We are a consumer brand that sells household appliances and has them made under contract. Our range lacks an entry-level robot vacuum with a mop pad, for flats with hard floors.

1. Volume is 50,000 a year. This is a cheap product: where two answers both work, the cheaper one wins.
2. It must pass under low furniture: the body at most 325 mm across and 80 mm high on the floor, and no more than 1.8 kg.
3. It picks up dust, crumbs and hair from tile, wood and laminate, and sweeps at least 10 mm beyond its own sides. Customers must be able to clear wound-up hair without tools.
4. It wipes the floor damp in the same pass, at least 130 mm wide. Customers wet the cloth at the tap, and take it off by hand to wash it. No water is carried on board.
5. It drives at 0.2 m/s or more and runs 1.3 hours on a charge. Rated power is 18 W at most, noise 70 dB at most.
6. It charges within five hours from our 12 V adapter, which has a 5.5 x 2.1 mm barrel plug.
7. It obeys our 38 kHz infrared remote control from either side, and has one start button on top.
8. It turns away after a light touch on furniture, must not drive off a stair, and stops its wheels when lifted.
9. It holds at least 0.15 l of dust, up to 0.1 kg, and is emptied without tools. Nothing may fall out when it is turned over.
10. The battery can be replaced with a screwdriver, without opening the rest.
11. It must pass IEC 60335-2-2.

**Design reasoning**

**What the floor and the furniture ask**

I start with weight and drag. At about 1.5 kg the robot weighs 15 N. If the two drive wheels stand slightly behind the middle they carry about 4.8 N each; the cloth takes 1 N and a front caster the remaining 4 N. Cloth, scraper and rolling drag I put at 3.6 N, which is 1.8 N per tyre, or 0.05 N m on a 55 mm wheel. The worst load on one wheel is the whole 15 N, when someone sets the robot down crooked.

**Picking up without a roller**

A driven brush roller would fit under 80 mm. It needs a third brush drive, though, and it winds up hair along its whole length. Hard floors need no beating, so I use two side brushes that sweep inward to a narrow suction mouth, with a soft scraper behind it. The throat is 9.6 x 62 mm inside; 4.5 l/s through it gives 7.5 m/s. The brush hubs sit 85.5 mm off the centreline and the bristles reach about 77 mm, so they sweep to 162 mm a side, where the body ends at 144. Each hub clicks onto a square shaft and pulls off by hand, so hair is cleared there.

**Packing the disc**

Along the centreline I need a caster, battery, dust bin and fan: 39 + 39 + 79 + 73 = 230 mm before walls and ducts. A 286 mm body takes that, with the main board lying over the battery. A bin drawn out at the rear would push the fan forward and lengthen the dirty duct. A bin lifted out of the top carries the mouth in its own floor, and the fan keeps the rear, behind the filter. The wheel motors limit the bin's width: their tails end about 1.3 mm from its well. Under the filter tray it holds about 76 x 111 x 29 mm, less filter pocket and throat, or 0.2 l.

The fan is a 56 mm impeller directly on a brushless motor. At 14,000 rpm its tips run at 41 m/s, and half of 1.2 x 41² is about 1,000 Pa. Its exhaust leaves through 406 small holes at about 4 m/s, and a rubber seat lies between the fan and the chassis; both are there for the noise limit.

**Wheels that hang**

Fixed wheels would be cheapest, but they lose grip when the nose rides up, and can't tell that the robot has been lifted. So each wheel hangs on an arm that swings 24 degrees, 19.8 mm at the axle. The gear case is the arm. Four spur stages of 13 to 37 teeth, module 0.5, have 12.5 mm between shafts, which makes the arm 50 mm long and gives 65.6 to 1. A worm would save stages, but its friction would come out of the battery. The motor lies on the pivot axis, so its lead hardly moves.

The motor gives 1.2 W at 5,700 rpm, or 2.0 mN m; times 65.6 and 0.8 for losses, that is 0.1 N m at the wheel against 0.05 needed. At 87 rpm the robot runs at 0.25 m/s. If a wheel jams, the bridge's current limit holds it to 0.2 N m. That puts 0.2 / 0.00925 = 22 N on the last teeth, and 22 / (4.7 x 0.5 x 0.28) = 33 MPa at their roots. Hence the last gear is 4.7 mm wide where the earlier ones are 2. Cluster gears are acetal; pinions and axle gears are PA6. The 4 mm axle runs in two sintered bronze bushes.

A tension spring and the arm's own weight press each tyre down with 2.2 to 2.6 N. That is deliberately less than the 4.8 N it carries: on the floor the arms rest on their upper stops, and the underside rides 7.7 mm up, level with the caster. When the robot is lifted, the arms drop and each trips a microswitch.

**Touch, stairs and the lid**

The front half of the body is a bumper with 3 mm of travel. Two sprung arms swing flags into light barriers after about 1 mm. The arms are black acetal, because white lets infrared through. Ribs end the travel on the shell's wall, so a knock bypasses the guides. Five infrared sensors look down: one at the front, one ahead of each wheel, and one on each side of the fan, behind the cloth. Without those last two the robot would back blindly over a stair.

The lid turns on two goosenecks with barbed leaves that hook under the deck. Turned over, lid and full bin pull with about 1.1 N x 0.11 m + 2.0 N x 0.086 m = 0.29 N m. The barbs are meant to hold 0.4.

**Energy**

Cruising, the wheels take 0.2 A, brushes 0.12, fan 0.7 and electronics 0.08: 1.1 A at 7.4 V. Two 18650 lithium-ion cells of 2,000 mAh last 2.0 / 1.1 = 1.8 hours, and 1.6 / 1.1 = 1.45 hours with a fifth lost to age. Cells of 1,500 mAh would last 1.36 hours when new, and miss the 1.3 hours once 5% is lost. The controller allows full fan speed only in bursts, for a tenth of the run at most; that raises the mean to 1.16 A. A third cell would enlarge the bay for run time that nobody asked for. With both wheels jammed, both brushes tangled and the fan at full speed, the sum is 0.78 + 0.24 + 1.3 + 0.08 = 2.4 A, or 17.8 W. The bought pack has its own protection, and the board adds a fuse. The charger gives 0.55 A, and its timer stops it after 4.5 hours.

**Making 50,000 a year**

At this volume nearly everything is injection moulded. Most large pieces are ABS with walls near 2 mm and 0.6 degrees of draft. Where mould halves shut on each other, as at the window notches, edges lean 3.5 degrees, which saves slides. I accept slides where nothing else draws, as for the grille, the charging socket's hole and the bin's hinge eyes. The lid's arms and the bin's cover are polycarbonate for their springing leaves, the button and windows for the light that they pass. Seals, flap and fan seat are die-cut from sheet; axles are cold headed. Brush hubs are moulded round their bristle tufts.

**Leads, assembly and service**

Leads from the fan, main switch and socket run beside the bin well in forks on the chassis floor. Others lie in forks on the wheel hoods, closed by the deck. The rear drop sensors share the receivers' leads; from each receiver three cores run on to the sensor, through a fork on the floor. Connectors of 2.5, 2, 1.5 and 1.25 mm pitch keep a supply lead off a lift-switch socket.

The main switch and the caster go into the chassis from below. Nearly everything else inside drops in from above: bumper rim, sensors, brush drives, fan and duct, wheel arms under their hoods, then the board. Shell, bin, lid and front cover follow; six screws from below hold all but the bin. The bumper, scraper, battery, mop and brushes come last. The battery sits behind its own door with two screws, and its plug comes out with it.

**Check against the brief**

- Volume: the processes suit it. Cost: not costed. The 74 screws and the many moulds are where it could hurt.
- Size: met, 292 x 289 mm over the buffer strip and 70 mm high, or 79 once the bin is deepened.
- Mass: 1.5 kg is an estimate, to be weighed.
- Sweeping past the sides: met, about 18 mm. Hair: met at the brushes, which come off by hand; missed at wheels and caster, which don't, so hair there has to be picked out in place. Caster and roller must snap in, to pull out by hand, and the catches, which have to hold when the robot is lifted and yield to the fingers, are still to be worked out; removable wheels would need wider openings and new hubs, so I ask the buyer whether tweezers will do there, since the 1 mm gap behind the rim keeps fingers out. Pick-up is to be tested.
- Wiping: met, the cloth is 152 mm wide and held by hook-and-loop tape.
- Speed: met at the nominal 7.4 V, with 0.25 m/s; at 6 V, with the pack nearly empty, it falls to about 0.2, with nothing to spare. So it is to be measured there under load, and if it falls short, the wheel motors need a faster winding.
- Run time: to be tested. With a fifth lost to age and all its bursts of full fan speed, a quite full pack lasts 1.6 / 1.16 = 1.38 hours, which leaves 6% to spare. At full fan speed throughout, even a new pack would last only 2.0 / 1.7 = 1.2 hours.
- Power: met at the nominal 7.4 V, with 17.8 W; on a freshly charged pack at 8.4 V, with everything jammed at once, it could briefly reach 20 W. The controller must therefore slow the fan to its usual 0.7 A when a drive jams, which leaves 1.8 A x 8.4 V = 15 W. Noise: to be tested.
- Charging: 2.0 / 0.55 = 3.6 hours plus the taper, ended by the timer at 4.5, inside five hours. Whether that leaves the pack quite full is to be tested.
- Remote and button: a receiver sits behind a window in each flank; range is to be tested. There is one button on top.
- Touch and lifting: provided for, with trip forces to be tested.
- Stairs: to be tested both ways. After reversing, the caster's contact lies forward, as it may when the robot has just been set down, and the front sensor is only 17 mm ahead of it, or 0.07 s at full speed. So in both cases the robot first creeps forward at 0.05 m/s, which gives 0.34 s, for 60 mm; that is seven times the caster's trail, in which it swings round. In reverse the rear sensors are 91 mm ahead of the wheels' contact. At an edge that runs 28 degrees off the robot's way, rear and flank sensors lead a wheel by only 17 mm, so it reverses at 0.1 m/s at most, which leaves 0.17 s. The controller also keeps reversing short and over floor just crossed.
- Dust: missed. The room is about 0.2 l, but only 0.08 l of it lies below the throat's top, so how full the bin gets before dust smothers the flap is to be tested. Lying level, 0.15 l buries the flap by 8 mm and almost touches the filter. On 74 cm² of floor it lies 20 mm deep, where the throat ends at 11, so the throat and everything from the filter up must rise by 9 mm. That takes duct, deck, lid and bumper along, and has to be worked out with them. Emptying needs no tools, but takes several steps: lid, bin, cover, filter tray. Turned over: to be tested, since the catches' 0.4 N m is a target.
- Battery: met, two screws.
- IEC 60335-2-2: to be tested.

One more weak spot is the wheel gear case. Its lapped joint is its only seal, and it works close to a damp cloth and loose hair. An endurance run with both must show before release whether water or hair gets in; if so, the joint needs a sealing cord and the axle a felt washer, such as the brush shafts have.

**Still to be drawn**

The model that follows has neither the deeper bin nor a caster and roller that pull out by hand. Both hold up its release.

design.py (build123d, millimetres) builds the pieces and their assembly, and ends with product, the parts list, where each made piece names the folder of its shop programs. Its other words: bodies: what moves as one, the first standing still; joins: how the copies of a body hold; joints: a tree, each at 0 in the pose drawn; after: joints that move first; holds_by: the pair that keeps a setting, or hand, or load; flexible: thin and springy; stops: copies that meet at the end of a range; couples: gears, screws, belts and cables; followers: pushed along until they touch; rolls: how it runs on the floor; springs: their two ends; cables: drawn only; order: each copy with the way it comes from, and how far; show: about six seconds of the product at work; comes_out: pulls right out; along: threaded on before the wire is fixed; limbs: a latch, tab or flap that bends as part of its piece; yearly: how many are made in a year; spec: the ratings, loads, sizes and flows of such a product; drives: what moves each axis; tools: tool points with their payload. Part 1 of 4:

FILE: design.py
"""Forward is -x and the robot's right is +y. Heights are counted from the sole, the flat underside of the chassis."""

from math import acos, atan2, copysign, cos, degrees, pi, radians, sin, sqrt, tan

from build123d import *


ADD, CUT, KEEP = Mode.ADD, Mode.SUBTRACT, Mode.INTERSECT
LEFT, RIGHT = -1, 1
SIDES = (LEFT, RIGHT)


def polar(radius, angle, centre=(0, 0)):
    return centre[0] + radius * cos(radians(angle)), centre[1] + radius * sin(radians(angle))


def both(*places):
    """Each place on the left and on the right."""
    return [(x, side * y) for x, y in places for side in SIDES]


# Body
DRAFT, LEAD_IN = 0.6, 0.3
SHUT_OFF = 3.5  # the lean of edges at which the halves of a mould shut on each other
CORNER_R, THIN_CORNER_R = 1, 0.8  # inside corners of the mouldings, about half their wall
WALL = 2.2
BODY_R = 143
SOLE_R = 120
BEVEL_R, BEVEL_H, CHAMFER_H = 137.7, 7.5, 11.5
SEAM_H, LAP = 20.5, 1.5
DECK_H, DECK_T = 52.5, 2
RIM_H, RIM_R, RIM_INNER_R, RIM_FALL = 61.5, 139.3, 137.4, 0.5  # the rim falls toward the rear, in degrees
FRONT_R, DECK_FRONT_R = 130.5, 126.5  # the wall behind the bumper
FLANK_X, GAP_SLANT = 5, 20  # where the full-size wall begins; its end and the bumper's run inward and forward
WELLS = both((-110.5, 50), (15.5, 126), (105, 70))
WELL_D, WELL_H = 10, 34
PILOT = {2: 1.6, 2.2: 1.8, 2.6: 2.1, 2.9: 2.4}  # mouths of the holes for tapping screws
WINDOW_ANGLE, WINDOW_W, WINDOW_H = 71, 26.5, 13.5
SOCKET_ANGLE, SOCKET_R, SOCKET_H, SOCKET_D, SOCKET_NOTCH = 61, 140.1, 27.4, 8.1, 13
SWITCH_ANGLE, SWITCH_R, SWITCH_H = 45, 132.5, 12
ROCKER_R, ROCKER_SWING, BEZEL_T = 5.4, 26, 1.6
RECEIVER_R, RECEIVER_H = 130.5, 22
GRILLE_H, GRILLE_RISE, GRILLE_PITCH, GRILLE_D = 37, 3.2, 1.6, 2  # pitch in degrees
GRILLE_ROWS = (57, 58, 59, 58, 59, 58, 57)
GRILLE_FIELD = (213, 23.2)  # the upright panel that the holes stand in

# Lid and front cover
LID_R, LID_EDGE_H, LID_CROWN_H, LID_T = 135.3, 56.2, 60.5, 2
LID_X, LID_GAP, LID_OPEN = -74.4, 1, 100
HINGE_X, HINGE_H, HINGE_Y, HINGE_W = -86, 54.4, 42.5, 8
NECK_R, NECK_T, TRUNNION_D = 15, 4, 3.4
NECK_SPOKE, SLOT_END = -25 - LID_OPEN, NECK_R + NECK_T / 2 + 0.15
CATCH_T, CATCH_BARB, CATCH_ROOT, CATCH_SWING = 2, 0.8, NECK_SPOKE - 10, 5  # a leaf on each gooseneck hooks over the front end of its slot in the deck
TAB_R, TAB_REACH, TAB_H, TAB_T = 30, 3, 62.5, 1.3  # the finger tab turns up over the rim
HINGE_FOOT_X, HINGE_FOOT_H = -66, 56
HINGE_BLOCKS = both((HINGE_X, HINGE_Y - HINGE_W / 2 - 2), (HINGE_X, HINGE_Y + HINGE_W / 2 + 2))
COVER_PEGS = both((-84, 83))
COVER_HOOKS = both((LID_X - LID_GAP, 29))  # they snap under the deck, and hold the hinges' seats shut against the lid's catches
HOOK_W, HOOK_T, HOOK_H, HOOK_BARB, HOOK_NOSE = 9, 1.5, 41.5, 0.9, 2.5
HOOK_PLAY, HOOK_ROOM = 0.1, 0.15  # behind the leg and over the barb
KEY_X, KEY_D, KEY_FLANGE_H, KEY_TRAVEL = -105, 14, 54.7, 0.3  # start key
KEY_PLAY = 0.5  # over the button's flange, so that the cover never presses the key

# Bumper
BUMPER_X, BUMPER_TRAVEL = -4, 3
BUMPER_SOLE_H, BUMPER_SEAM_H, BUMPER_H = 9.5, 22, 62.5
BUMPER_SCREW_R, BUMPER_SCREW_ANGLES = 139.3, range(110, 251, 35)
STRIP_H, STRIP_T, STRIP_END = 8.6, 1.5, 6
TONGUE_Y, TONGUE_W, GUIDE_X, GUIDE_D = 33, 11, -112, 5
RUNNER_Y, RUNNER_W, RUNNER_H0, RUNNER_H1, RUNNER_END = 135.9, 3, 12, 15.5, 11  # each end of the bumper runs in the body's flank
RUNNER_WAY = (RUNNER_Y - 4, RUNNER_Y + 3.7)  # wide enough for the bumper to yaw
STOP_RIB_ANGLES = (138, 166, 194, 222)
LEVER_X, LEVER_Y, LEVER_H, LEVER_T, LEVER_W = -97, 14.5, 20.4, 3.8, 3
LEVER_POST_D, LEVER_SPRING_Y, LEVER_SPRING_D = 4.2, 24, 4.5
BARRIER_X, BARRIER_Y = -87.5, 36.5
FLAG_GAP = 0.9  # from flag to beam: a tongue trips its barrier within 1 mm, also at a knock on the flank
FLAG_Y = BARRIER_Y + 1.1  # the flag rests outboard in the barrier's slot, since it swings inward

# Underside
FUNNEL_H = 1.5  # the sole stands higher ahead of the scraper
BLADE_X, BLADE_Y, BLADE_TIP_X, BLADE_T = -14, 35, -36.5, 1.2
SCRAPER_W = 11.5
SCRAPER_SCREWS = [(-5.5, 0), *both((-5.5, 32), (-28.2, 61.2))]
MOUTH_X, MOUTH_L, MOUTH_W, MOUTH_H = -20.7, 12.6, 65, 22
DOOR_X0, DOOR_X1, DOOR_Y, DOOR_T = -88, -30, 46, 1.8
DOOR_SCREWS, DOOR_BOSS_H = both((-49, 53.5)), 2
BAY_X0, BAY_X1, BAY_Y, BAY_H = -81.3, -42.5, 35.4, 23.5
DOOR_GATE_X, DOOR_GATE_D = BAY_X0 + 2.6, 2.8  # a pip for the door's sprue, in the gusset beside the front cell
ANNEX_Y, BATTERY_SOCKET = 44.5, (-52.5, 38.8)  # the bay's end holds the battery's plug and the slack of its lead
PLUG_X, PLUG_Y, PLUG_L, PLUG_W, PLUG_T = -62.5, 40.5, 17, 10, 6
PACK_T, CELL_END = 19.2, 32  # 18650 cells in their sleeve
DROP_R, DROP_ANGLES, DROP_H0, DROP_H1 = 128.5, (180, -101.5, 101.5, -22, 22), 4.4, 15
DROP_W, DROP_L, DROP_EAR, DROP_EYE_Y = 22, 9, 14, 4.55
DROP_CUPS, DROP_CUP_W, DROP_FLANGE_T = both((0, 5.4)), 8.4, 1.2
DROP_LENS_H, DROP_BOARD_H = DROP_H0 + 1.2, DROP_H1 + DROP_FLANGE_T
NOSE_X = 140.4  # skid ahead of the front drop sensor
MOP_X0, MOP_X1, MOP_Y, MOP_H = 18, 106, 75, -4.4
MOP_SCREWS = [(13.5, 0), *both((95, 60))]
CLOTH_L, CLOTH_W, CLOTH_T, CLOTH_FLAT, CLOTH_SAG_R, TAPE_T = 87, 152, 3, 44, 115, 0.5  # on the floor its pile is squeezed by 0.7

# Caster
CASTER_X, CASTER_WELL_R, CASTER_WELL_H, CASTER_BOSS_H = -103, 19.5, 16, 22.5
CASTER_TRAIL, ROLLER_D, ROLLER_W, ROLLER_H = 8.5, 18, 14.6, 1.3
SWIVEL_R, SWIVEL_H, STEM_D, STEM_FOOT = 18, 12.4, 4, 10.3
PIN_HOLE, KNURL_D = 2.05, 2.14  # a 2 mm pin slides in, and its knurled end bites
STEM_TOP = CASTER_WELL_H - 1.1  # the stem's collar stands on the caster body here, and carries the chassis
STEM_PROFILE = [(0, STEM_FOOT), (STEM_D / 2 - 0.3, STEM_FOOT), (STEM_D / 2, STEM_FOOT + 0.3), (STEM_D / 2, STEM_TOP), (3.3, STEM_TOP), (3.5, STEM_TOP + 0.2), (3.5, STEM_TOP + 0.8),
                (3.3, STEM_TOP + 1), (STEM_D / 2, STEM_TOP + 1), (STEM_D / 2, CASTER_BOSS_H + 2), (STEM_D / 2 - 0.4, CASTER_BOSS_H + 2.4), (0, CASTER_BOSS_H + 2.4)]

# Gears
MODULE, BACKLASH, SHIFT = 0.5, 0.07, 0.3
PINION_Z, WHEEL_Z, BRUSH_Z = 13, 37, 52
GEAR_W, GEAR_STEP = 2.6, 3  # brush drives
TRAIN_W, TRAIN_STEP, AXLE_GEAR_W = 2, 2.35, 4.7  # wheel drives; a jammed wheel, at the bridge's current limit, puts 33 MPa on the last teeth
GEAR_PIN_L, GEAR_PIN_ROOM = 11.8, 12.1  # needle rollers, which are never longer than their size, between two blind holes
PIN_SLOT = 0.4  # the outer case takes its first and last pin in slots along their row, so much longer than wide, which allow for its shrinkage
MESH = MODULE * (PINION_Z + WHEEL_Z) / 2
CLUSTER_L = GEAR_STEP + GEAR_W + 0.2
TRAIN_L = (*[TRAIN_STEP + TRAIN_W + 0.2] * 2, TRAIN_STEP + AXLE_GEAR_W + 0.1)  # a wheel drive's three clusters

# Wheel modules
TYRE_D, TYRE_W, TYRE_Y, TYRE_BORE, TYRE_STRETCH, TREADS = 55, 16, 79.5, 45.2, 0.8, 36
ARM_L, ARM_DROP, ARM_TRAVEL = 4 * MESH, 30, 24
AXLE_X, AXLE_D = 22, 4
WHEEL_SEAT_D = 3.6  # 3.75 over its knurl, so that it passes the bushes
PIVOT_X, PIVOT_H = AXLE_X - ARM_L * cos(radians(ARM_DROP)), ARM_L * sin(radians(ARM_DROP))
RIDE = TYRE_D / 2  # the sole over the floor, with the axles level with it
CASE_Y, CASE_W, CASE_R, CASE_FLOOR, CASE_WALL = 96.5, 17, 13.5, 2.1, 2.15
CASE_SCREWS = [(61.5, -7), (25, -13.5), (40, 13.5), (-9, -10)]
CASE_SEAT_H = CASE_W / 2 + 4.2
WHEEL_PLANE = CASE_FLOOR + 0.6  # the first gear, over the case's inboard face
WHEEL_PINS = (0.8, 1.6, 4.1)  # where each pin begins
MOTOR_D, MOTOR_L, MOTOR_SCREW_R = 24.4, 30.8, 8.5  # 370 motor
SLEEVE_R, SLEEVE_L, PIVOT_D, SADDLE_PLAY = 14, 21.5, 8, 0.3
BOX_X0, BOX_X1, BOX_Y0, BOX_Y1, BOX_T = -38, 57.5, 78, 115, 1.8  # wheel box
OPENING_X0, OPENING_X1, OPENING_X2, OPENING_Y = -11, 41, 54, 98.5
HOOD_LOW_H, HOOD_H, HOOD_T = 41.6, 50, 1.6
HOOD_SCREWS = [(8, 70.4), (65, 88), (-45.5, 109)]
FINGER_ANGLE, FINGER_R, FINGER_T = 78, 20.5, 4
LUG_D, LUG_T, LUG_EYE_D = 4.4, 2, 1.6  # the eyes that the spring is hooked into
# The spring pulls 4 N at full drop and 5.3 N at the upper stop, 1.1 N of it initial tension. With its own weight the arm then presses its tyre down
# by 2.2 and 2.6 N. Each wheel carries 4.8 N, so the robot stays on its stops while the drive's pull lifts 1.2 N and the mop bears 1 N.
SPRING_Y, SPRING_D, SPRING_L = CASE_Y + CASE_W / 2 - LUG_T / 2, 6, 56  # length inside the hooks, at full drop
SPRING_X, SPRING_H = polar(FINGER_R, FINGER_ANGLE, (PIVOT_X + LUG_EYE_D / 2, PIVOT_H))
ANCHOR_X = SPRING_X + SPRING_L + LUG_EYE_D / 2
LIFT_SWITCH_Y, LIFT_SWITCH_H, LIFT_SWITCH_T, LIFT_BOSS_L = 87.5, HOOD_LOW_H + 3.9, 5.8, 4.1
LIFT_HOLES, LIFT_PIVOT, LIFT_LEVER_L = both((5, 3.25)), (-0.4, -5.2), 12.5
LIFT_ANGLE, LIFT_RELEASE = 1, 18  # the switch is of the D2F-01L pattern; at full drop its lever lies almost flat, past its operating point
LIFT_SWITCH_X = PIVOT_X + FINGER_T / 2 + 0.13 - LIFT_PIVOT[0] + LIFT_LEVER_L * sin(radians(LIFT_ANGLE))
GEAR_PINS = [(MESH * k, 0) for k in (1, 2, 3)]
AXLE_GEAR_H = WHEEL_PLANE + 3 * TRAIN_STEP
AXLE_ENDS = (TYRE_Y + 1.8 - CASE_Y, CASE_W - 1.5)
COLLAR_H = AXLE_GEAR_H - 2.7
HUB_L = 10.8
BUSH_D, BUSH_L = 6, 3
BUSHES = (TYRE_Y + HUB_L + 0.2 - CASE_Y, COLLAR_H - 0.1 - BUSH_L)
SHOULDER_H = TYRE_Y + HUB_L - CASE_Y
AXLE_PROFILE = [(0, AXLE_ENDS[0]), (WHEEL_SEAT_D / 2 - 0.3, AXLE_ENDS[0]), (WHEEL_SEAT_D / 2, AXLE_ENDS[0] + 0.4), (WHEEL_SEAT_D / 2, SHOULDER_H - 0.3), (AXLE_D / 2, SHOULDER_H),
                (AXLE_D / 2, COLLAR_H), (2.4, COLLAR_H), (2.6, COLLAR_H + 0.2), (2.6, AXLE_GEAR_H - 0.2),
                (2.4, AXLE_GEAR_H), (AXLE_D / 2, AXLE_GEAR_H), (AXLE_D / 2, AXLE_ENDS[1] - 0.3), (AXLE_D / 2 - 0.3, AXLE_ENDS[1]), (0, AXLE_ENDS[1])]

# Side brushes
BRUSH_X, BRUSH_Y, RECESS_R, RECESS_H = -72.5, 85.5, 29.5, 9.5
HUB_R, HUB_H, SQUARE = 12, 8, 4
CLICK_H, CLICK_D, CLICK_Y = 6.6, 1.4, SQUARE / 2 + 0.4  # a ridge on each of two leaves in the hub clicks 0.27 into the shaft
LEAF_W, LEAF_T, LEAF_ROOT_H, LEAF_ROOM = 2, 1, 2.6, 1.6
FELT_D, FELT_BORE = 14, 6.4
TUFT_D, TUFT_GRIP = 4.4, 6
ARM_END, ARM_SLOPE = (24, 0.8), 36
# Where a brush arm's middle runs (r, z), how steeply, and half its width and height
ARM_PATH = [((8, 5.6), 0, 3.4, 2.2), ((13.5, 5.6), 8, 3.2, 2.3), (polar(TUFT_GRIP + 1, 180 - ARM_SLOPE, ARM_END), ARM_SLOPE, 3.2, 3.1), (ARM_END, ARM_SLOPE, 3.3, 3.1)]
BRUSH_POSE = {LEFT: 33, RIGHT: 23}
DRIVE_TURN = {LEFT: 15, RIGHT: -132}  # one gear case serves both sides
DRIVE_H, DRIVE_DEPTH, DRIVE_T = RECESS_H + WALL, 11.4, 1.6
DRIVE_SECOND = (MODULE * (PINION_Z + BRUSH_Z) / 2, 0)
DRIVE_FIRST = polar(MESH, 100, DRIVE_SECOND)
DRIVE_MOTOR = polar(MESH, 150, DRIVE_FIRST)
DRIVE_MOTOR_SCREWS = [polar(MOTOR_SCREW_R, a, DRIVE_MOTOR) for a in (60, 240)]
DRIVE_SCREWS = [(-16, 17), (24.5, -12.6), (22, 25)]
DRIVE_PLANE = DRIVE_T + 0.5
DRIVE_PIN_H, DRIVE_COVER_T = 0.6, 2
FLAT_MOTOR_D, FLAT_MOTOR_L = 32, 19.5  # 500 motor

# Bin
BIN_L, BIN_W, BIN_CORNER, BIN_T = 79.4, 114.4, 7.7, 1.6
BIN_H0, BIN_H1, BIN_H2 = 9, 43, 52.3
BIN_PLAY = 0.6
NOTCH_X, NOTCH_L, NOTCH_Y, NOTCH_H = 1.5, 47, 67, 40.3
OUTLET_W, OUTLET_H0, OUTLET_H1 = 64, 41, 47.3
FILTER_X, FILTER_L, FILTER_W, FILTER_T = -6, 35, 89, 8
FOAM_T, FOAM_SQUEEZED = 2, 1.25  # the bin's seals; the play of latch and hinge gives 0.1 back
SKIRT_INSET, TRAY_SEAL_W = BIN_T + 2.2, 3
TRAY_GRIP_Y, TRAY_GRIP_L, TRAY_GRIP_H, TRAY_LIFT = 49.5, 30, 49.5, 40
HANDLE_X, HANDLE_R, HANDLE_L, HANDLE_T, HANDLE_H, HANDLE_OPEN = 14.5, 34, 50, 2.8, 50.8, 165
HANDLE_BED_H = HANDLE_H - HANDLE_T / 2
KEEPERS = both((HANDLE_X, HANDLE_R + 2.8))
GRIP_X, GRIP_D = -11.5, 31
HANDLE_TIP_X, GATE_NOTCH_D, GATE_ROOM = HANDLE_X + HANDLE_T / 2 - HANDLE_L, 6, 0.9  # a notch in its bed clears the handle's gate
BIN_HINGE_Y, KNUCKLE_D, BIN_EYE_D, BIN_PIN_L = 61.5, 4.8, 2.2, 40
COVER_KNUCKLE_X, BIN_KNUCKLE_X = (12, BIN_PIN_L / 2), (2.8, 11.8)  # from and to, each side of the hinge's middle
BIN_LIFT, COVER_OPEN = 120, 233.5
BIN_TAPER = 0.7
FLAP_T = 0.3  # 65 Pa lift it wide open
TRAY_H, TRAY_FOOT_H, SCREEN_H = OUTLET_H0 - 1.5, OUTLET_H0 - 4.5, OUTLET_H0 - FILTER_T
LATCH_Y, LATCH_W, LATCH_LEAF, LATCH_LIP, LATCH_SWING = -BIN_W / 2 - 2.4, 20, 7, 2.8, 6

FAN_X, FAN_BULGE_R = 98, 31
FAN_EAR_Y, FAN_PLATE_H, FAN_R = 41.5, 19, 33
FAN_SEAT_T, FAN_SPIGOT_D, FAN_SPIGOT_H = 2, 4.4, FAN_PLATE_H + 4
FAN_SEAT_H = FAN_PLATE_H - 0.85 * FAN_SEAT_T  # the screws seat on spigots, with the rubber squeezed by 15%
FAN_MOTOR_H, FAN_MOTOR_SCREW_R = FAN_PLATE_H + 3, 8
IMPELLER_R, IMPELLER_H, BLADE_H, BLADES, VANES = 28, 26.4, 6.6, 9, 11
EYE_R, NECK_GAP, FAN_TOP_H = 14, 0.5, 37.5
SHROUD_LIP_R, SHROUD_LIP_H = IMPELLER_R - 0.65, 0.6  # the lip centres the shroud on the blades' tips
DUCT_X, DUCT_H = 41.8, 39.5
DUCT_SCREWS = both((60, OUTLET_W / 2 + 7))

# Main board
BOARD_X0, BOARD_X1, BOARD_Y, BOARD_H, BOARD_T = -118, -46, 43, 28, 1.6
BOARD_SCREWS = both((-112, 22), (-72, 39.4))
BAY_BOSS_H = 19.4  # the last of their bosses hangs in the battery's bay
SOCKETS = {  # place, turn and poles
    "battery": (*BATTERY_SOCKET, 0, 3), "right wheel": (-50.5, 22.5, 90, 5), "main switch": (-50.5, 11, 90, 2), "charge": (-50.5, 2.5, 90, 2),
    "fan": (-50.5, -8, 90, 4), "left wheel": (-50.5, -22.5, 90, 5), "left lift": (-50.5, -35, 90, 2),
    "right lift": (-60, 39, 0, 2), "left receiver": (-60, -39, 0, 5), "right receiver": (-60, 31, 0, 5),
    "left brush": (-100, -39, 0, 2), "right brush": (-100, 39, 0, 2), "left drop": (-110, -39, 0, 3), "right drop": (-110, 39, 0, 3), "front drop": (-114, 10, 90, 3),
}
# JST, and Molex PicoBlade. Each kind of two-pole lead has a series of its own, so that neither 12 V nor 7.4 V can be plugged onto a lift switch. The receivers' five poles don't fit a wheel's socket either.
SERIES = {name: "PH" for name in SOCKETS} | {"battery": "XH", "main switch": "XH", "charge": "ZH", "left receiver": "ZH", "right receiver": "ZH", "left lift": "PicoBlade", "right lift": "PicoBlade"}
PITCH = {"XH": 2.5, "PH": 2, "ZH": 1.5, "PicoBlade": 1.25}
UNDER_BOARD = ("battery",)
POWER_CORE, SIGNAL_CORE, CORE_COLOURS = 1.4, 1, ("red", "black", "yellow", "blue", "white")
SENSOR_T = 1.2

# Cable ways
FORK_SLOT, FORK_PRONG, FORK_T = 3.2, 1.4, 2
LANE_Y, LANE_H, LANE_FORKS = 65.6, 5.6, (-37, -4, 26, 56)  # on the floor, under the wheel motors
ROOF_LANE_Y, ROOF_LANE_H, ROOF_FORKS, LIFT_FORK = 112.5, HOOD_LOW_H + 2.2, (-30, -2, 24), (-30, 80)  # on the hoods, closed by the deck
RIM_FORK_R, RIM_FORK_ANGLE, RIM_FORK_H = 122.5, 118, 32  # for the leads of the drop sensors on the flanks
REAR_FORK_R, REAR_FORK_ANGLE, REAR_FORK_H = 116, 38.5, 7  # for those of the drop sensors beside the fan

# Springs
SPRING_WIRE, SPRING_COILS, LEVER_SPRING_WIRE = 0.6, 46, 0.4
LEVER_SPRING_X = LEVER_X + LEVER_W / 2
LEVER_SPRING_L = BAY_X0 - 2.2 + (LEVER_H - LEVER_SPRING_D / 2 - FUNNEL_H - WALL) * tan(radians(DRAFT)) - LEVER_SPRING_X


# Features. Drafted ones have their stated size at z0 and narrow toward z1.


def outline(points, radius=0):
    """A polygon with rounded corners; a third number gives a corner its own radius."""
    with BuildSketch() as sketch:
        Polygon(*[p[:2] for p in points], align=None)
        for x, y, *own in points:
            if corner := own[0] if own else radius:
                fillet(sketch.vertices().sort_by_distance((x, y, 0))[0], corner)
    return sketch.sketch


def panel(x0, x1, y0, y1, radius=0):
    return outline([(x0, y0), (x1, y0), (x1, y1), (x0, y1)], radius)


def pad(length, width, radius=0, at=(0, 0)):
    return panel(at[0] - length / 2, at[0] + length / 2, at[1] - width / 2, at[1] + width / 2, radius)


def lean(height):
    """How far an edge on which a mould shuts off runs aside over this height."""
    return height * tan(radians(SHUT_OFF))


def drafted(sketch, z0, z1, angle=DRAFT, radius=0):
    """The sketch drawn from z0 to z1, as a solid of its own; radius rounds its edges at z1."""
    way = (0, 0, 1 if z1 > z0 else -1)
    with BuildPart() as part:
        extrude(Plane.XY.offset(z0) * sketch, abs(z1 - z0), dir=way)
        if angle:
            draft([f for f in part.faces() if abs(f.normal_at().Z) < 0.5], Plane((0, 0, z0), z_dir=way), angle)
        if radius:
            fillet(part.faces().sort_by(Axis((0, 0, 0), way))[-1].edges(), radius)
    return part.part


def prism(sketch, z0, z1, mode=ADD, angle=DRAFT, radius=0):
    add(drafted(sketch, z0, z1, angle, radius), mode=mode)


def inside_corners(part, *heights):
    """The edges in which walls stand on floors or hang from roofs: all of them, or those at these heights."""
    walls = {edge: face for face in part.faces() if abs(face.normal_at().Z) < 0.1 for edge in face.edges()}
    corners = ShapeList()
    for face in part.faces():
        for edge in face.edges():
            point = edge @ 0.5
            if edge in walls and (not heights or any(abs(point.Z - z) < 0.01 for z in heights)):
                up, out = face.normal_at(point), walls[edge].normal_at(point)
                if abs(up.Z) > 0.1 and up.cross(edge % 0.5).dot(out) > 0.1:
                    corners.append(edge)
    return corners


def revolved(points, arc=360, start=0):
    """A profile of (r, z) turned about z, as a solid of its own."""
    with BuildPart() as part:
        revolve(Rot(0, 0, start) * (Plane.XZ * outline(points)), Axis.Z, arc)
    return part.part


def turned(points, mode=ADD, arc=360, start=0):
    add(revolved(points, arc, start), mode=mode)


def post(d, z0, z1, mode=ADD, angle=DRAFT, radius=0):
    turned([(0, z0), (d / 2, z0), (d / 2 - abs(z1 - z0) * tan(radians(angle)), z1, radius), (0, z1)], mode)


def boss(d, z0, z1):
    """A post that is d across at its free end z1."""
    post(d + 2 * abs(z1 - z0) * tan(radians(DRAFT)), z0, z1)


def bore(d, z0, z1, angle=0):
    """A hole from its mouth at z0, with a lead-in."""
    turned([(0, z0), (d / 2 + LEAD_IN, z0), (d / 2, z0 + copysign(LEAD_IN, z1 - z0)), (d / 2 - abs(z1 - z0) * tan(radians(angle)), z1), (0, z1)], CUT)


def slot(d, stretch, z0, z1):
    """A bore that is drawn out along x by stretch; it is d wide at its floor, and opens by 1 degree."""
    mouth = d + 2 * abs(z1 - z0) * tan(radians(1))
    for z, grow, angle in ((z1, 0, 1), (z0 + copysign(LEAD_IN, z1 - z0), LEAD_IN, 45)):
        with BuildSketch(mode=Mode.PRIVATE) as plan:
            SlotCenterToCenter(stretch, mouth + 2 * grow)
        prism(plan.sketch, z0, z, CUT, angle)


def pilot(size, z0, z1):
    """The cored hole for a tapping screw."""
    bore(PILOT[size], z0, z1, DRAFT)


def across(sketch, y0, y1, mode=ADD):
    """A side view (x, z) drawn straight from y0 to y1."""
    extrude(Plane.XZ.offset(-y0) * sketch, abs(y1 - y0), dir=(0, y1 - y0, 0), mode=mode)


def rod(d, a, b, mode=ADD):
    way = Vector(b) - Vector(a)
    add(Solid.make_cylinder(d / 2, way.length, Plane(a, z_dir=way)), mode=mode)


def cable_fork(z0, z1, top):
    """Stands from z0 to top, with a slot along x that begins at z1; the leads are pressed in past its two beads."""
    with BuildPart() as fork:
        prism(pad(FORK_T, FORK_SLOT + 2 * FORK_PRONG), top, z0, angle=-DRAFT)
        prism(pad(2 * FORK_T, FORK_SLOT), z1, top, CUT, 0)
        for side in SIDES:
            rod(1.2, (-0.8, side * (FORK_SLOT / 2 + 0.4), top - 0.8), (0.8, side * (FORK_SLOT / 2 + 0.4), top - 0.8))
    add(fork.part)


def slanted(sketch):
    """A side view (x, z) at the flanks, drawn along the slanted gaps behind the bumper, as a solid of its own."""
    with BuildPart() as part:
        for side in SIDES:
            extrude(Pos(-BODY_R * tan(radians(GAP_SLANT)), 0) * (Plane.XZ * sketch), 170, dir=(*polar(1, side * (90 - GAP_SLANT)), 0))
    return part.part


def along_gap(x, y):
    """The point at y of the slanted line that meets the flank at x."""
    return x - (BODY_R - abs(y)) * tan(radians(GAP_SLANT)), y


def on_rim(radius, *angles):
    """Places round the body, with their x pointing outward."""
    return [Location((*polar(radius, angle), 0), (0, 0, angle)) for angle in angles]


def on_side(side, points):
    return [(x, side * y, *rest) for x, y, *rest in points]


def drop_places():
    """The drop sensors; all but the front one have their screws toward the front."""
    return [place * Rot(0, 0, 180 * (angle < 0)) for angle, place in zip(DROP_ANGLES, on_rim(DROP_R, *DROP_ANGLES))]


def drive_place(side):
    return Location((BRUSH_X, side * BRUSH_Y, 0), (0, 0, DRIVE_TURN[side]))


def drop_outline(grow=0):
    with BuildSketch() as sketch:
        add(panel(-DROP_L / 2 - grow, DROP_L / 2 + grow, -DROP_W / 2 - grow, DROP_W / 2 + grow))
        with Locations((0, DROP_EAR - 2)):
            SlotCenterToCenter(4, 5.4 + 2 * grow, rotation=90)
    return sketch.sketch


def drop_window():
    """The frame in which a drop sensor's two lenses lie sunk."""
    return drafted(pad(DROP_L - 2.2, DROP_W - 2.2), 0, DROP_LENS_H)


def ahead_of_flanks(x, radius):
    """The plan of the room in which the bumper lies."""
    with BuildSketch() as sketch:
        add(outline([(-160, 160), (-160, -160), *[along_gap(x, y) for y in (-160, 0, 160)]]))
        Circle(radius, mode=CUT)
    return sketch.sketch


def chassis_end():
    """What lies ahead of the chassis' two flanks."""
    foot = FLANK_X - lean(SEAM_H - CHAMFER_H)
    return slanted(outline([(FLANK_X + lean(1), SEAM_H + 1), (foot, CHAMFER_H), (foot - 0.15, -1), (-200, -1), (-200, SEAM_H + 1)]))


def vee(back, tip_x=BLADE_TIP_X):
    """The scraper's line, so far behind the front of its blade."""
    x, y = BLADE_X + back, BLADE_Y + back * tan(radians(22.5))
    return [(tip_x, y + x - tip_x), (x, y), (x, -y), (tip_x, -y - x + tip_x)]


def vee_band(front, back, radius=0):
    corners = [(*p, radius * (k in (1, 2))) for line in (vee(front), vee(back)[::-1]) for k, p in enumerate(line)]
    return outline(corners)


def funnel(back):
    line = vee(back, -48)
    return outline([*line, (-150, line[-1][1]), (-150, line[0][1])])


def door_outline(grow):
    x = DOOR_SCREWS[0][0]
    half = [(DOOR_X0 - grow, DOOR_Y + grow, 4 + grow), (DOOR_X1 + grow, DOOR_Y + grow, 6 + grow)]
    with BuildSketch() as sketch:
        add(outline(half + on_side(LEFT, half[::-1])))
        with Locations(*DOOR_SCREWS):
            Circle(7 + grow)
        with Locations(*both((x - 7.5, DOOR_Y + 0.7), (x + 8.5, DOOR_Y + 0.7))):  # a lobe on each side of the ears
            Circle(5.5 + grow)
        with Locations((CASTER_X, 0)):
            Circle(CASTER_WELL_R + 1.5 - grow, mode=CUT)
    return sketch.sketch


def recess(side, grow=0):
    """The dish of a side brush, which runs out to the flank."""
    profile = [(0, -1), (RECESS_R + 0.8 + 1.3 * grow, -1), (RECESS_R - 7.5 + 0.45 * grow, RECESS_H + grow, 5 + grow), (0, RECESS_H + grow)]
    with BuildPart() as part:
        turned(profile, arc=180, start=90 + 90 * side)
        across(outline(profile[1:3] + [(-p[0], *p[1:]) for p in profile[2:0:-1]]), 0, side * 70)
    return Pos(BRUSH_X, side * BRUSH_Y) * part.part


def battery_bay():
    """Its room, less two ribs that keep the pack off the plug, and the boss of a board screw."""
    with BuildPart() as bay:
        prism(panel(BAY_X0, BAY_X1, -BAY_Y, ANNEX_Y, 1.5), FUNNEL_H + DOOR_T, BAY_H, radius=THIN_CORNER_R)
        for x in (BAY_X0, BAY_X1):
            prism(pad(6, 1.2, at=(x, CELL_END + 1.1)), FUNNEL_H + DOOR_T, BAY_H, CUT, -DRAFT)
        with Locations(BOARD_SCREWS[-1]):
            post(5.4, BAY_BOSS_H, BAY_H, CUT, -DRAFT)
    return bay.part


def bin_outline(grow=0):
    return pad(BIN_L + 2 * grow, BIN_W + 2 * grow, BIN_CORNER + grow)


def wheel_box(side, grow=0):
    return outline(on_side(side, [(BOX_X0 - grow, BOX_Y0 - grow), (BOX_X1 + grow, BOX_Y0 - grow), (BOX_X1 + grow, BOX_Y1 + grow), (BOX_X0 - grow, BOX_Y1 + grow)]), 2 + grow)


def wheel_opening(side):
    y0, y1 = BOX_Y0 + 0.5, BOX_Y1 - 0.5
    return outline(on_side(side, [(OPENING_X0, y0), (OPENING_X2, y0), (OPENING_X2, OPENING_Y), (OPENING_X1, OPENING_Y), (OPENING_X1, y1), (OPENING_X0, y1)]), 0.8)


def saddles(side):
    """The two seats in which a wheel arm swings, half in the chassis and half in the hood."""
    rod(2 * SLEEVE_R + SADDLE_PLAY, (PIVOT_X, side * (BOX_Y0 - 3), PIVOT_H), (PIVOT_X, side * (BOX_Y0 + 1), PIVOT_H), CUT)
    rod(PIVOT_D + SADDLE_PLAY, (PIVOT_X, side * (BOX_Y1 - 1), PIVOT_H), (PIVOT_X, side * (BOX_Y1 + 3), PIVOT_H), CUT)


def arm_flank(x, angle, way):
    """The height at x of a gear case's upper (1) or lower (-1) flank, with the arm so many degrees down."""
    return PIVOT_H - (x - PIVOT_X) * tan(radians(angle)) + way * CASE_R / cos(radians(angle))


# Chassis


def is_wall_foot(edge):
    """Whether a corner lies on the floor round the caster's well, the battery's bay or the bin well."""
    x, y, z = (edge @ 0.5).X, abs((edge @ 0.5).Y), (edge @ 0.5).Z
    by_caster = CASTER_X - CASTER_WELL_R + 1 < x < 0 and y < BAY_Y + 4
    by_wells = DOOR_X0 - 3 < x < BOX_X1 + 12 and y < BOX_Y0 - 10
    crowded_boss = edge.is_closed and DOOR_X0 < x < BAY_X1
    return z < BEVEL_H and (by_caster or by_wells) and not crowded_boss

def make_chassis():
    floor, door_h = FUNNEL_H + WALL, FUNNEL_H + DOOR_T
    with BuildPart() as chassis:
        # Skin
        turned([(0, 0), (SOLE_R, 0), (BEVEL_R, BEVEL_H), (BODY_R - 0.1, CHAMFER_H), (BODY_R, SEAM_H), (BODY_R - 1.2, SEAM_H), (BODY_R - 1.25, SEAM_H + LAP), (0, SEAM_H + LAP)])
        with BuildPart(mode=CUT):
            add(chassis_end())
            post(2 * FRONT_R, SEAM_H, -1, CUT, -DRAFT)
        prism(panel(-160, FLANK_X + 4, -160, 160), SEAM_H, SEAM_H + 3, CUT, 0)
        with Locations((FAN_X, 0)):
            post(2 * FAN_BULGE_R, 0, BEVEL_H, angle=-30)
        prism(funnel(SCRAPER_W + 0.3), FUNNEL_H, -0.5, CUT, -60)
        add([recess(side) for side in SIDES], mode=CUT)
        with BuildPart(mode=CUT):
            # The room inside, less the humps over what is let into the sole
            turned([(0, WALL), (SOLE_R - 0.5, WALL), (BEVEL_R - 1.1, BEVEL_H + 1.9), (BODY_R - WALL - 0.1, CHAMFER_H + 1.1, CORNER_R), (BODY_R - WALL + 0.02, SEAM_H + 3), (0, SEAM_H + 3)])
            prism(ahead_of_flanks(FLANK_X + WALL, FRONT_R - WALL), SEAM_H + 3, 0, CUT, -DRAFT)
            with Locations((FAN_X, 0)):
                post(2 * FAN_BULGE_R - 2.6, WALL, BEVEL_H + 2, angle=-30)
            prism(funnel(SCRAPER_W + 1.2), floor, 1, CUT, -60)
            add([recess(side, WALL) for side in SIDES], mode=CUT)
            prism(door_outline(1.8), 1, door_h + 2, CUT, 0)
            with Locations(*on_rim(SWITCH_R, SWITCH_ANGLE)):
                prism(panel(-7.3, 12, -13.8, 13.8), 1, SWITCH_H + 1.6, CUT)
        fillet([edge for edge in inside_corners(chassis) if (edge @ 0.5).X < FLANK_X and floor < (edge @ 0.5).Z - 1 < DRIVE_H], CORNER_R)  # the foot of the front wall
        with BuildPart():
            # Housings for the caster and the battery, the screw wells, and the bosses for the brush drives
            with Locations((CASTER_X, 0)):
                boss(2 * CASTER_WELL_R + 3.6, floor - 1, CASTER_WELL_H + 2)
                boss(8.4, CASTER_WELL_H, CASTER_BOSS_H)
            x0, x1, y0, y1 = BAY_X0 - 2.2, BAY_X1 + 1.2, -BAY_Y - 2.2, ANNEX_Y + 2.2
            prism(outline([(x0, y0, 3), (x1, y0), (x1, y1), (x0, y1, 3)]), floor, BAY_H + 1.8)
            with Locations(*WELLS):
                boss(WELL_D + 2.4, 0, WELL_H + 3)
            with Locations(*[drive_place(side) for side in SIDES]), Locations(*DRIVE_SCREWS):
                boss(5.4, 2, DRIVE_H + DRIVE_DEPTH - DRIVE_T)
            # Webs that close the narrow gaps beside them
            prism(pad(5, 25, at=(BAY_X0 - 3.5, 0)), floor - 1, CASTER_WELL_H + 2)
            prism(pad(5, 19, at=(-DROP_R + 6, 0)), floor - 1, DROP_H1)
            outer_boss = (drive_place(RIGHT) * Pos(*DRIVE_SCREWS[1])).position
            for (x, y, *_), width in ((WELLS[0], 8), (WELLS[1], 8), (outer_boss, 5.2)):
                with Locations(*on_rim(FRONT_R - 3.6, degrees(atan2(y, x)))):
                    prism(pad(4.6, width), 2, SEAM_H)
            # Bin well and wheel boxes
            with BuildPart():
                prism(bin_outline(BIN_PLAY + 1.3), DECK_H - DECK_T - 0.1, 1.8, angle=-DRAFT)
                prism(bin_outline(BIN_PLAY), DECK_H - DECK_T, 1, CUT)
                prism(pad(NOTCH_L + 5, 140, at=(NOTCH_X, 0)), NOTCH_H - 1.9, DECK_H, CUT, -DRAFT)
                prism(panel(30, 50, -OUTLET_W / 2 - 4.5, OUTLET_W / 2 + 4.5), OUTLET_H0 - 3.5, DECK_H, CUT, -DRAFT)
                with Locations(*both((-BIN_L / 2 - BIN_PLAY, 40))):  # ribs that hold the bin against the duct's gasket
                    prism(pad(1, 1.6), BIN_H1, 2, angle=-DRAFT)
            for side in SIDES:
                with BuildPart() as box:
                    prism(wheel_box(side, BOX_T), PIVOT_H, 2, angle=-DRAFT)
                    prism(wheel_box(side, BOX_T + 2), 1.5, WALL, angle=0)
                    fillet(inside_corners(box, WALL), CORNER_R)
                    prism(wheel_box(side), PIVOT_H, WALL, CUT, radius=CORNER_R)
                    saddles(side)
                    with Locations(*on_side(side, HOOD_SCREWS)):
                        boss(5.6, 2, PIVOT_H)
                    x0, x1 = PIVOT_X - 2, PIVOT_X + 6  # stop under the gear case at full drop
                    prism(panel(x0, x1, side * (CASE_Y + 5.5), side * (CASE_Y + 7.3)), 2, 14)
                    across(outline([(x0 - 1, arm_flank(x0 - 1, ARM_DROP, -1)), (x1 + 1, arm_flank(x1 + 1, ARM_DROP, -1)), (x1 + 1, 15), (x0 - 1, 15)]), side * (CASE_Y + 4), side * (CASE_Y + 9), CUT)
            # Bosses
            with Locations(*SCRAPER_SCREWS, *MOP_SCREWS):
                boss(5.2, 2, BIN_H0 - 0.2)
            with Locations(*both((-33, 48), (30, 48))):
                boss(3, 2, BIN_H0)
            with Locations(*DOOR_SCREWS):
                boss(11, door_h + 1, door_h + 3.8)
                boss(5.4, door_h + 3, 14)
            with Locations(*BOARD_SCREWS):
                boss(5.4, floor - 0.2, BOARD_H)
            with Locations(*both((BOARD_X1 - 2, 15.5))):
                boss(2.6, BAY_H + 1, BOARD_H)
            with Locations(*both((GUIDE_X, TONGUE_Y))):
                boss(7.6, floor - 0.2, BUMPER_SOLE_H - 0.05)
                post(GUIDE_D, BUMPER_SOLE_H - 1, BUMPER_SOLE_H + 2.2, angle=0)
            with Locations(*both((LEVER_X, LEVER_Y))):
                boss(6.6, CASTER_WELL_H + 1, LEVER_H - LEVER_T / 2 - 0.05)
                post(LEVER_POST_D, CASTER_WELL_H + 1, LEVER_H + LEVER_T / 2 + 0.2, angle=0.3)
            with Locations(*both((FAN_X, FAN_EAR_Y))):
                boss(5.6, 2, FAN_SEAT_H)
                prism(pad(9, 1.5), 2, FAN_SEAT_H)
                boss(FAN_SPIGOT_D, FAN_SEAT_H - 1, FAN_SPIGOT_H)
            with Locations((FAN_X, 0)), PolarLocations(FAN_R + 1.2, 2):
                prism(pad(1.8, 10), 2, FAN_SEAT_H)
            with Locations(*DUCT_SCREWS):
                boss(5.6, 2, DUCT_H)
            with Locations(*on_rim(RECEIVER_R, -WINDOW_ANGLE, WINDOW_ANGLE)):
                boss(4.6, 2, RECEIVER_H)
            # All of it ends half way into the skin
            turned([(0, 1.2), (SOLE_R - 0.3, 1.2), (BEVEL_R - 0.5, BEVEL_H + 1), (BEVEL_R, DECK_H), (0, DECK_H)], KEEP)
            add([recess(side, 1) for side in SIDES], mode=CUT)
            prism(funnel(SCRAPER_W + 0.7), FUNNEL_H + 1, 0, CUT, -60)
        fillet(inside_corners(chassis).filter_by(is_wall_foot) + inside_corners(chassis, BAY_H + 1.8), CORNER_R)
        with BuildPart():  # cradles of the bumper springs and forks for the leads
            with Locations(*both((BAY_X0 - 6, LEVER_SPRING_Y))):
                prism(pad(1.8, LEVER_SPRING_D + 4), floor - 0.2, LEVER_H + 1.5)
                prism(pad(3, LEVER_SPRING_D + 0.4), LEVER_H - LEVER_SPRING_D / 2 - 0.1, LEVER_H + 2, CUT, -DRAFT)
            with Locations(*both(*[(x, LANE_Y) for x in LANE_FORKS])):
                cable_fork(2, LANE_H - 1.7, LANE_H + 5.8)
            with Locations(*on_rim(RIM_FORK_R, -RIM_FORK_ANGLE, RIM_FORK_ANGLE)), Locations(Rot(0, 0, 90)):
                cable_fork(RECESS_H + 1, RIM_FORK_H - 1.7, RIM_FORK_H + 3.5)
            with Locations(*on_rim(REAR_FORK_R, -REAR_FORK_ANGLE, REAR_FORK_ANGLE)), Locations(Rot(0, 0, 90)):
                cable_fork(2, REAR_FORK_H - 1.7, REAR_FORK_H + 3.5)
        with Locations(*drop_places()):
            prism(drop_outline(), DROP_H0, DROP_BOARD_H)
        prism(outline([(-DROP_R - 3, -8), (-DROP_R - 3, 8), (-NOSE_X, 4, 3), (-NOSE_X, -4, 3)]), DROP_H0, DROP_H0 + 3, angle=0)
        with Locations(*on_rim(SOCKET_R, SOCKET_ANGLE)):
            prism(panel(-2, 0.15, -7.6, 7.6), 10.5, SOCKET_H + 7)
            prism(panel(-1, 1.4, -7.4, 7.4), 12, SEAM_H, angle=0)
        rod(SOCKET_D, (*polar(SOCKET_R - 4, SOCKET_ANGLE), SOCKET_H), (*polar(SOCKET_R + 0.5, SOCKET_ANGLE), SOCKET_H), CUT)
        # Pockets and openings from below
        with Locations((CASTER_X, 0)):
            post(2 * CASTER_WELL_R, 0, CASTER_WELL_H, CUT, radius=CORNER_R)
            bore(STEM_D + 0.15, CASTER_WELL_H, CASTER_BOSS_H)
        prism(door_outline(0.3), 0.5, door_h, CUT, 0)
        add(battery_bay(), mode=CUT)
        prism(pad(11.6, 8.2, at=BATTERY_SOCKET), BAY_H, BAY_H + 3, CUT, 0)
        prism(pad(MOUTH_L + 0.8, MOUTH_W + 0.8, 3.4, (MOUTH_X, 0)), 0, 6, CUT, 0)
        for side in SIDES:
            prism(wheel_opening(side), -1, 5, CUT, 0)
        with Locations(*WELLS):
            post(WELL_D, 0, WELL_H, CUT, radius=THIN_CORNER_R)
            post(3.2, WELL_H, WELL_H + 3, CUT, 0)
            bore(6.3, WELL_H + 3, WELL_H + 2)
        with Locations(*drop_places()):
            prism(panel(-6, 6, -DROP_W / 2 - 1, DROP_EAR + 4), DROP_BOARD_H, SEAM_H + 1, CUT, -DRAFT)
            add(drop_window(), mode=CUT)
            with Locations(*DROP_CUPS):  # the wall between them rises to the board
                prism(pad(DROP_L - 2.6, DROP_CUP_W + 0.2), DROP_H1, 0, CUT)
                prism(pad(DROP_L + 3, DROP_CUP_W + 0.2), DROP_H1, DROP_BOARD_H + 0.1, CUT, 0)
            with Locations((0, DROP_EAR)):
                pilot(2.2, DROP_BOARD_H, 6.2)
        for side in SIDES:  # ways for the bumper's runners
            prism(panel(-2, FLANK_X + 3, *[side * y for y in RUNNER_WAY]), RUNNER_H0 - 0.2, SEAM_H + 1, CUT, -DRAFT)
        with Locations(*both((-FRONT_R + 4, TONGUE_Y))):
            prism(pad(14, TONGUE_W + 2), BUMPER_SOLE_H - 0.4, SEAM_H + 1, CUT, -DRAFT)
        with Locations(*on_rim(SWITCH_R, SWITCH_ANGLE)):
            prism(pad(11, 24), 0, SWITCH_H, CUT)
            prism(pad(8.7, 13.7), SWITCH_H - 1, SWITCH_H + 2, CUT, 0)
        with Locations(*[(BRUSH_X, side * BRUSH_Y) for side in SIDES]):
            bore(9.2, DRIVE_H, RECESS_H)
        # Pilot holes
        with Locations(*SCRAPER_SCREWS):
            pilot(2.2, FUNNEL_H, 7.4)
        with Locations(*MOP_SCREWS):
            pilot(2.6, 0, 7.4)
        with Locations(*DOOR_SCREWS):
            post(8, door_h, door_h + DOOR_BOSS_H, CUT, 0)
            pilot(2.6, door_h + DOOR_BOSS_H, 12.6)
        with Locations(*DUCT_SCREWS):
            post(3.2, 0, DUCT_H - 12, CUT)
            pilot(2.6, DUCT_H, DUCT_H - 10)
        with Locations(*BOARD_SCREWS[:-1]):
            pilot(2.6, BOARD_H, 10)
        with Locations(BOARD_SCREWS[-1]):
            pilot(2.6, BOARD_H, BAY_BOSS_H + 1.4)
        with Locations(*both(*HOOD_SCREWS)):
            pilot(2.6, PIVOT_H, 11.5)
        with Locations(*[drive_place(side) for side in SIDES]), Locations(*DRIVE_SCREWS):
            pilot(2.6, DRIVE_H + DRIVE_DEPTH - DRIVE_T, DRIVE_H)
        with Locations(*both((GUIDE_X, TONGUE_Y))):
            pilot(2.2, BUMPER_SOLE_H + 2.2, floor)
        with Locations(*both((LEVER_X, LEVER_Y))):
            pilot(2.2, LEVER_H + LEVER_T / 2 + 0.2, CASTER_WELL_H + 0.9)
        with Locations(*both((FAN_X, FAN_EAR_Y))):
            pilot(2.2, FAN_SPIGOT_H, 10)
        with Locations(*on_rim(RECEIVER_R, -WINDOW_ANGLE, WINDOW_ANGLE)):
            pilot(2.2, RECEIVER_H, 10)
    return chassis.part


def make_battery_door():
    top = FUNNEL_H + DOOR_T
    with BuildPart() as door:
        prism(door_outline(0), FUNNEL_H, top, angle=0)
        with Locations(*DOOR_SCREWS):
            post(7.6, top, top + DOOR_BOSS_H, angle=0)
            post(5.4, FUNNEL_H, top + 0.5, CUT, 0)
            post(2.9, top, top + DOOR_BOSS_H, CUT, 0)
        with Locations((DOOR_GATE_X, 0)):
            post(DOOR_GATE_D, top, top + DOOR_BOSS_H, angle=2)
    return door.part


def make_scraper_holder():
    with BuildPart() as holder:
        prism(vee_band(BLADE_T + 0.05, SCRAPER_W, 3), -1, FUNNEL_H, angle=0)
        prism(vee_band(0, 5.7), FUNNEL_H - 0.9, FUNNEL_H, CUT, 0)
        with Locations(*SCRAPER_SCREWS):
            post(4.6, -1, -0.1, CUT, 0)
            post(2.4, -1, FUNNEL_H, CUT, 0)
    return holder.part


def make_scraper_blade():
    with BuildPart() as blade:
        prism(vee_band(0, BLADE_T, 1.5), FUNNEL_H, ROLLER_H - ROLLER_D / 2 + 0.2)
        prism(vee_band(0.6, 5.4), FUNNEL_H - 1, FUNNEL_H, angle=0)
    return blade.part


def make_mop_carrier():
    top = MOP_H + 1.8
    with BuildPart() as carrier:
        prism(panel(MOP_X0, MOP_X1, -MOP_Y, MOP_Y, 5), MOP_H, top, angle=0)
        with Locations(MOP_SCREWS[0]):
            post(20, MOP_H, top, angle=0)
        with BuildPart():  # stiffening ribs, which bear on the sole
            prism(panel(MOP_X0 + 3, MOP_X1 - 5, -MOP_Y + 4, MOP_Y - 4, 4), top, 0, angle=0)
            with Locations((MOP_X0 / 2 + MOP_X1 / 2 - 1, 0)), GridLocations(39.4, 46.9, 2, 3):
                prism(pad(38.2, 45.7, 3), top, 0, CUT, 0)
        with Locations(*MOP_SCREWS):
            boss(8.4, top, 0)
            post(5.3, MOP_H, -1.6, CUT, 0)
            post(2.9, MOP_H, 0, CUT, 0)
    return carrier.part


def make_mop_cloth():
    """Its front half is held by hook-and-loop tape; the rest hangs until it lies on the floor."""
    sag = degrees((CLOTH_L - CLOTH_FLAT) / (CLOTH_SAG_R + CLOTH_T / 2))
    with BuildPart() as cloth:
        prism(panel(0, CLOTH_FLAT, -CLOTH_W / 2, CLOTH_W / 2), 0, CLOTH_T, angle=0)
        revolve(cloth.faces().sort_by(Axis.X)[-1], Axis((CLOTH_FLAT, 0, -CLOTH_SAG_R), (0, 1, 0)), sag)
        fillet([e for e in cloth.edges() if abs(e.length - CLOTH_T) < 0.01 and abs(e.center().X - CLOTH_FLAT) > 1], 3)
    return cloth.part


# Top shell, lid and bumper


def flank(z0, top, inner):
    """The outer wall's profile from its seam up over the rim."""
    return [(BODY_R, z0), (BODY_R - 0.6, top - 9.5, 40), (RIM_R, top, 0.7), (inner + 0.2, top, 0.5)]


def grille_holes():
    """Each hole's row, angle and diameter; they shrink toward both ends."""
    return [(row, (k - (count - 1) / 2) * GRILLE_PITCH, GRILLE_D - 0.35 * max(0, 2 - min(k, count - 1 - k))) for row, count in enumerate(GRILLE_ROWS) for k in range(count)]


def grille_height(row):
    return GRILLE_H + (row - (len(GRILLE_ROWS) - 1) / 2) * GRILLE_RISE


def grille_pin(row, angle, d):
    """All run straight back, so that one slide draws them; each has the area of a round hole on the flank."""
    slant = cos(radians(angle))
    mouth = Plane(Vector(*polar(BODY_R, angle), grille_height(row)) + Vector(1.5, 0, 0), x_dir=(0, 1, 0), z_dir=(-1, 0, 0))
    return Solid.make_cylinder(d * sqrt(slant) / 2, 1.5 + (WALL + 1.4) / slant, mouth)


def hinge_seats():
    for side in SIDES:
        rod(TRUNNION_D + 0.3, (HINGE_X, side * HINGE_Y - HINGE_W / 2 - 4.5, HINGE_H), (HINGE_X, side * HINGE_Y + HINGE_W / 2 + 4.5, HINGE_H), CUT)


def shell_notches(grow=0):
    """For the two windows and the charging socket."""
    widths = (WINDOW_W + 0.4, WINDOW_W + 0.4, SOCKET_NOTCH)
    return [place * drafted(pad(10, width + lean(WINDOW_H + 2) + 2 * grow), SEAM_H - 1, SEAM_H + WINDOW_H + grow, SHUT_OFF) for place, width in zip(on_rim(BODY_R, -WINDOW_ANGLE, WINDOW_ANGLE, SOCKET_ANGLE), widths)]


def finger_pockets():
    """The block under the deck in which the two pockets beside the bin are sunk."""
    return drafted(pad(NOTCH_L + 2 * DECK_T, 2 * NOTCH_Y + 2 * DECK_T, 3, (NOTCH_X, 0)), DECK_H - DECK_T, NOTCH_H - 1.6, SHUT_OFF)


def shell_room():
    """Inside the full-size wall, with the rebate for the chassis' lip."""
    lap, under = SEAM_H + LAP + 0.2, DECK_H - DECK_T
    return revolved([(0, SEAM_H - 1), (BODY_R - 1.05, SEAM_H - 1), (BODY_R - 1.1, lap), (BODY_R - WALL, lap), (BODY_R - WALL - 0.55, under, 1.5), (0, under)], start=180)


def plain_shell():
    """The top shell without the holes of its grille."""
    under, wall = DECK_H - DECK_T, flank(SEAM_H, RIM_H, RIM_INNER_R)
    with BuildPart() as shell:
        turned([(0, SEAM_H), *wall[:2], *[corner[:2] for corner in wall[2:]], (RIM_INNER_R, DECK_H, 1), (0, DECK_H)], start=180)
        add(slanted(outline([(-200, SEAM_H - 1), (FLANK_X, SEAM_H - 1), (FLANK_X + 0.4, RIM_H - 7), (FLANK_X + 0.6, RIM_H + 1), (-200, RIM_H + 1)])), mode=CUT)
        split(bisect_by=Plane.XY.rotated((0, RIM_FALL, 0)).offset(RIM_H - 0.1), keep=Keep.BOTTOM)
        fillet([edge for edge in shell.faces().sort_by(Axis.Z)[-1].edges() if edge.length > 50], 0.6)
        with BuildPart():  # the grille's panel
            extrude(Plane.YZ * pad(*GRILLE_FIELD, 2.5, (0, GRILLE_H)), 160)
            turned([(BODY_R - 1.5, SEAM_H), (BODY_R + 0.1, SEAM_H), (BODY_R + 0.1, DECK_H), (BODY_R - 1.5, DECK_H)], KEEP, start=180)
        turned([(0, SEAM_H), (FRONT_R, SEAM_H), (FRONT_R - 0.3, 46), (DECK_FRONT_R + 0.05, 49.3), (DECK_FRONT_R, DECK_H), (0, DECK_H)])
        with BuildPart(mode=CUT):
            add(shell_room())
            prism(ahead_of_flanks(FLANK_X + WALL, SOLE_R), under + 1, SEAM_H - 2, CUT)
            turned([(0, SEAM_H - 1), (FRONT_R - WALL, SEAM_H - 1), (FRONT_R - WALL - 0.3, 45, 2 * CORNER_R), (DECK_FRONT_R - 2, 48.3), (DECK_FRONT_R - 2.05, under, CORNER_R), (0, under)])
        add(shell_notches(), mode=CUT)
        for side in SIDES:  # fingers that close the ways of the bumper's runners from above
            ends = (side * (RUNNER_WAY[0] + 0.25), side * (RUNNER_WAY[1] - 0.25))
            prism(outline([along_gap(FLANK_X + x, y) for x, row in ((0.1, ends), (WALL - 0.4, ends[::-1])) for y in row]), SEAM_H, RUNNER_H1 + 0.3)
        # Bin opening, with a finger pocket at each end
        add(finger_pockets())
        fillet(inside_corners(shell, under).filter_by(lambda edge: abs(edge.center().X - NOTCH_X) < NOTCH_L and abs(edge.center().Y) < NOTCH_Y + 2 * DECK_T), CORNER_R)
        prism(pad(NOTCH_L, 2 * NOTCH_Y, 1.2, (NOTCH_X, 0)), DECK_H, NOTCH_H, CUT, radius=THIN_CORNER_R)
        prism(bin_outline(BIN_PLAY), NOTCH_H - 2, DECK_H, CUT, -DRAFT)
        with Locations(*WELLS[2:]):
            boss(6, under, WELL_H + 2)
            pilot(2.9, WELL_H + 2, under - 0.3)
        # Hinge slots and seats, holes for the front cover's posts and pegs, lips for its hooks, and the start key's guide
        with Locations(*HINGE_BLOCKS):
            prism(pad(7.5, 3), DECK_H, HINGE_H, angle=0)
        hinge_seats()
        with Locations(*both((HINGE_X, HINGE_Y))):
            prism(panel(-SLOT_END, SLOT_END, -HINGE_W / 2 - 0.6, HINGE_W / 2 + 0.6), under - 1, DECK_H + 3, CUT, 0)
        with Locations(*WELLS[:2]):
            post(6.6, DECK_H, 45, CUT, -DRAFT)
        with Locations(*COVER_PEGS):
            bore(3.2, DECK_H, under)
        with Locations(*COVER_HOOKS):
            prism(panel(HOOK_PLAY, HOOK_PLAY + HOOK_T, -HOOK_W / 2 - 1, HOOK_W / 2 + 1), under, HOOK_H + HOOK_ROOM)
            prism(panel(-HOOK_T - HOOK_BARB - 0.4, HOOK_PLAY, -HOOK_W / 2 - 0.4, HOOK_W / 2 + 0.4), under, DECK_H, CUT, 0)
        with Locations((KEY_X, 0)):
            boss(7.2, under, 45)
            bore(4.3, DECK_H, 45)
    return shell.part


def make_top_shell():
    with BuildPart() as shell:
        add(plain_shell())
        add([grille_pin(*hole) for hole in grille_holes()], mode=CUT)
    return shell.part


def window_plan(width):
    """So wide at half its height, with edges that lean as those of its notch."""
    half = [(width / 2 - lean(y - WINDOW_H / 2), y) for y in (-2, WINDOW_H + 3)]
    return outline(half + [(-x, y) for x, y in half[::-1]])


def make_window():
    """Tinted pane over a remote-control receiver. Its z points out of the flank, its y up from the seam."""
    lap = LAP + 0.2
    with BuildPart() as window:
        for width, profile in ((WINDOW_W, [(-1.12, 0), (0, 0), (-0.25, WINDOW_H - 0.1), (-2.5, WINDOW_H - 0.1), (-2.5, lap), (-1.12, lap)]),
                               (WINDOW_W + 3, [(-3.4, lap), (-WALL, lap), (-WALL - 0.28, WINDOW_H + 2), (-3.6, WINDOW_H + 2)])):
            with BuildPart():
                with Locations(Location(Plane((0, 0, -BODY_R), x_dir=(0, 0, 1), z_dir=(0, 1, 0)))):
                    turned([(BODY_R + r, z) for r, z in profile], arc=20, start=-10)
                prism(window_plan(width), -10, 10, KEEP, 0)
    return window.part
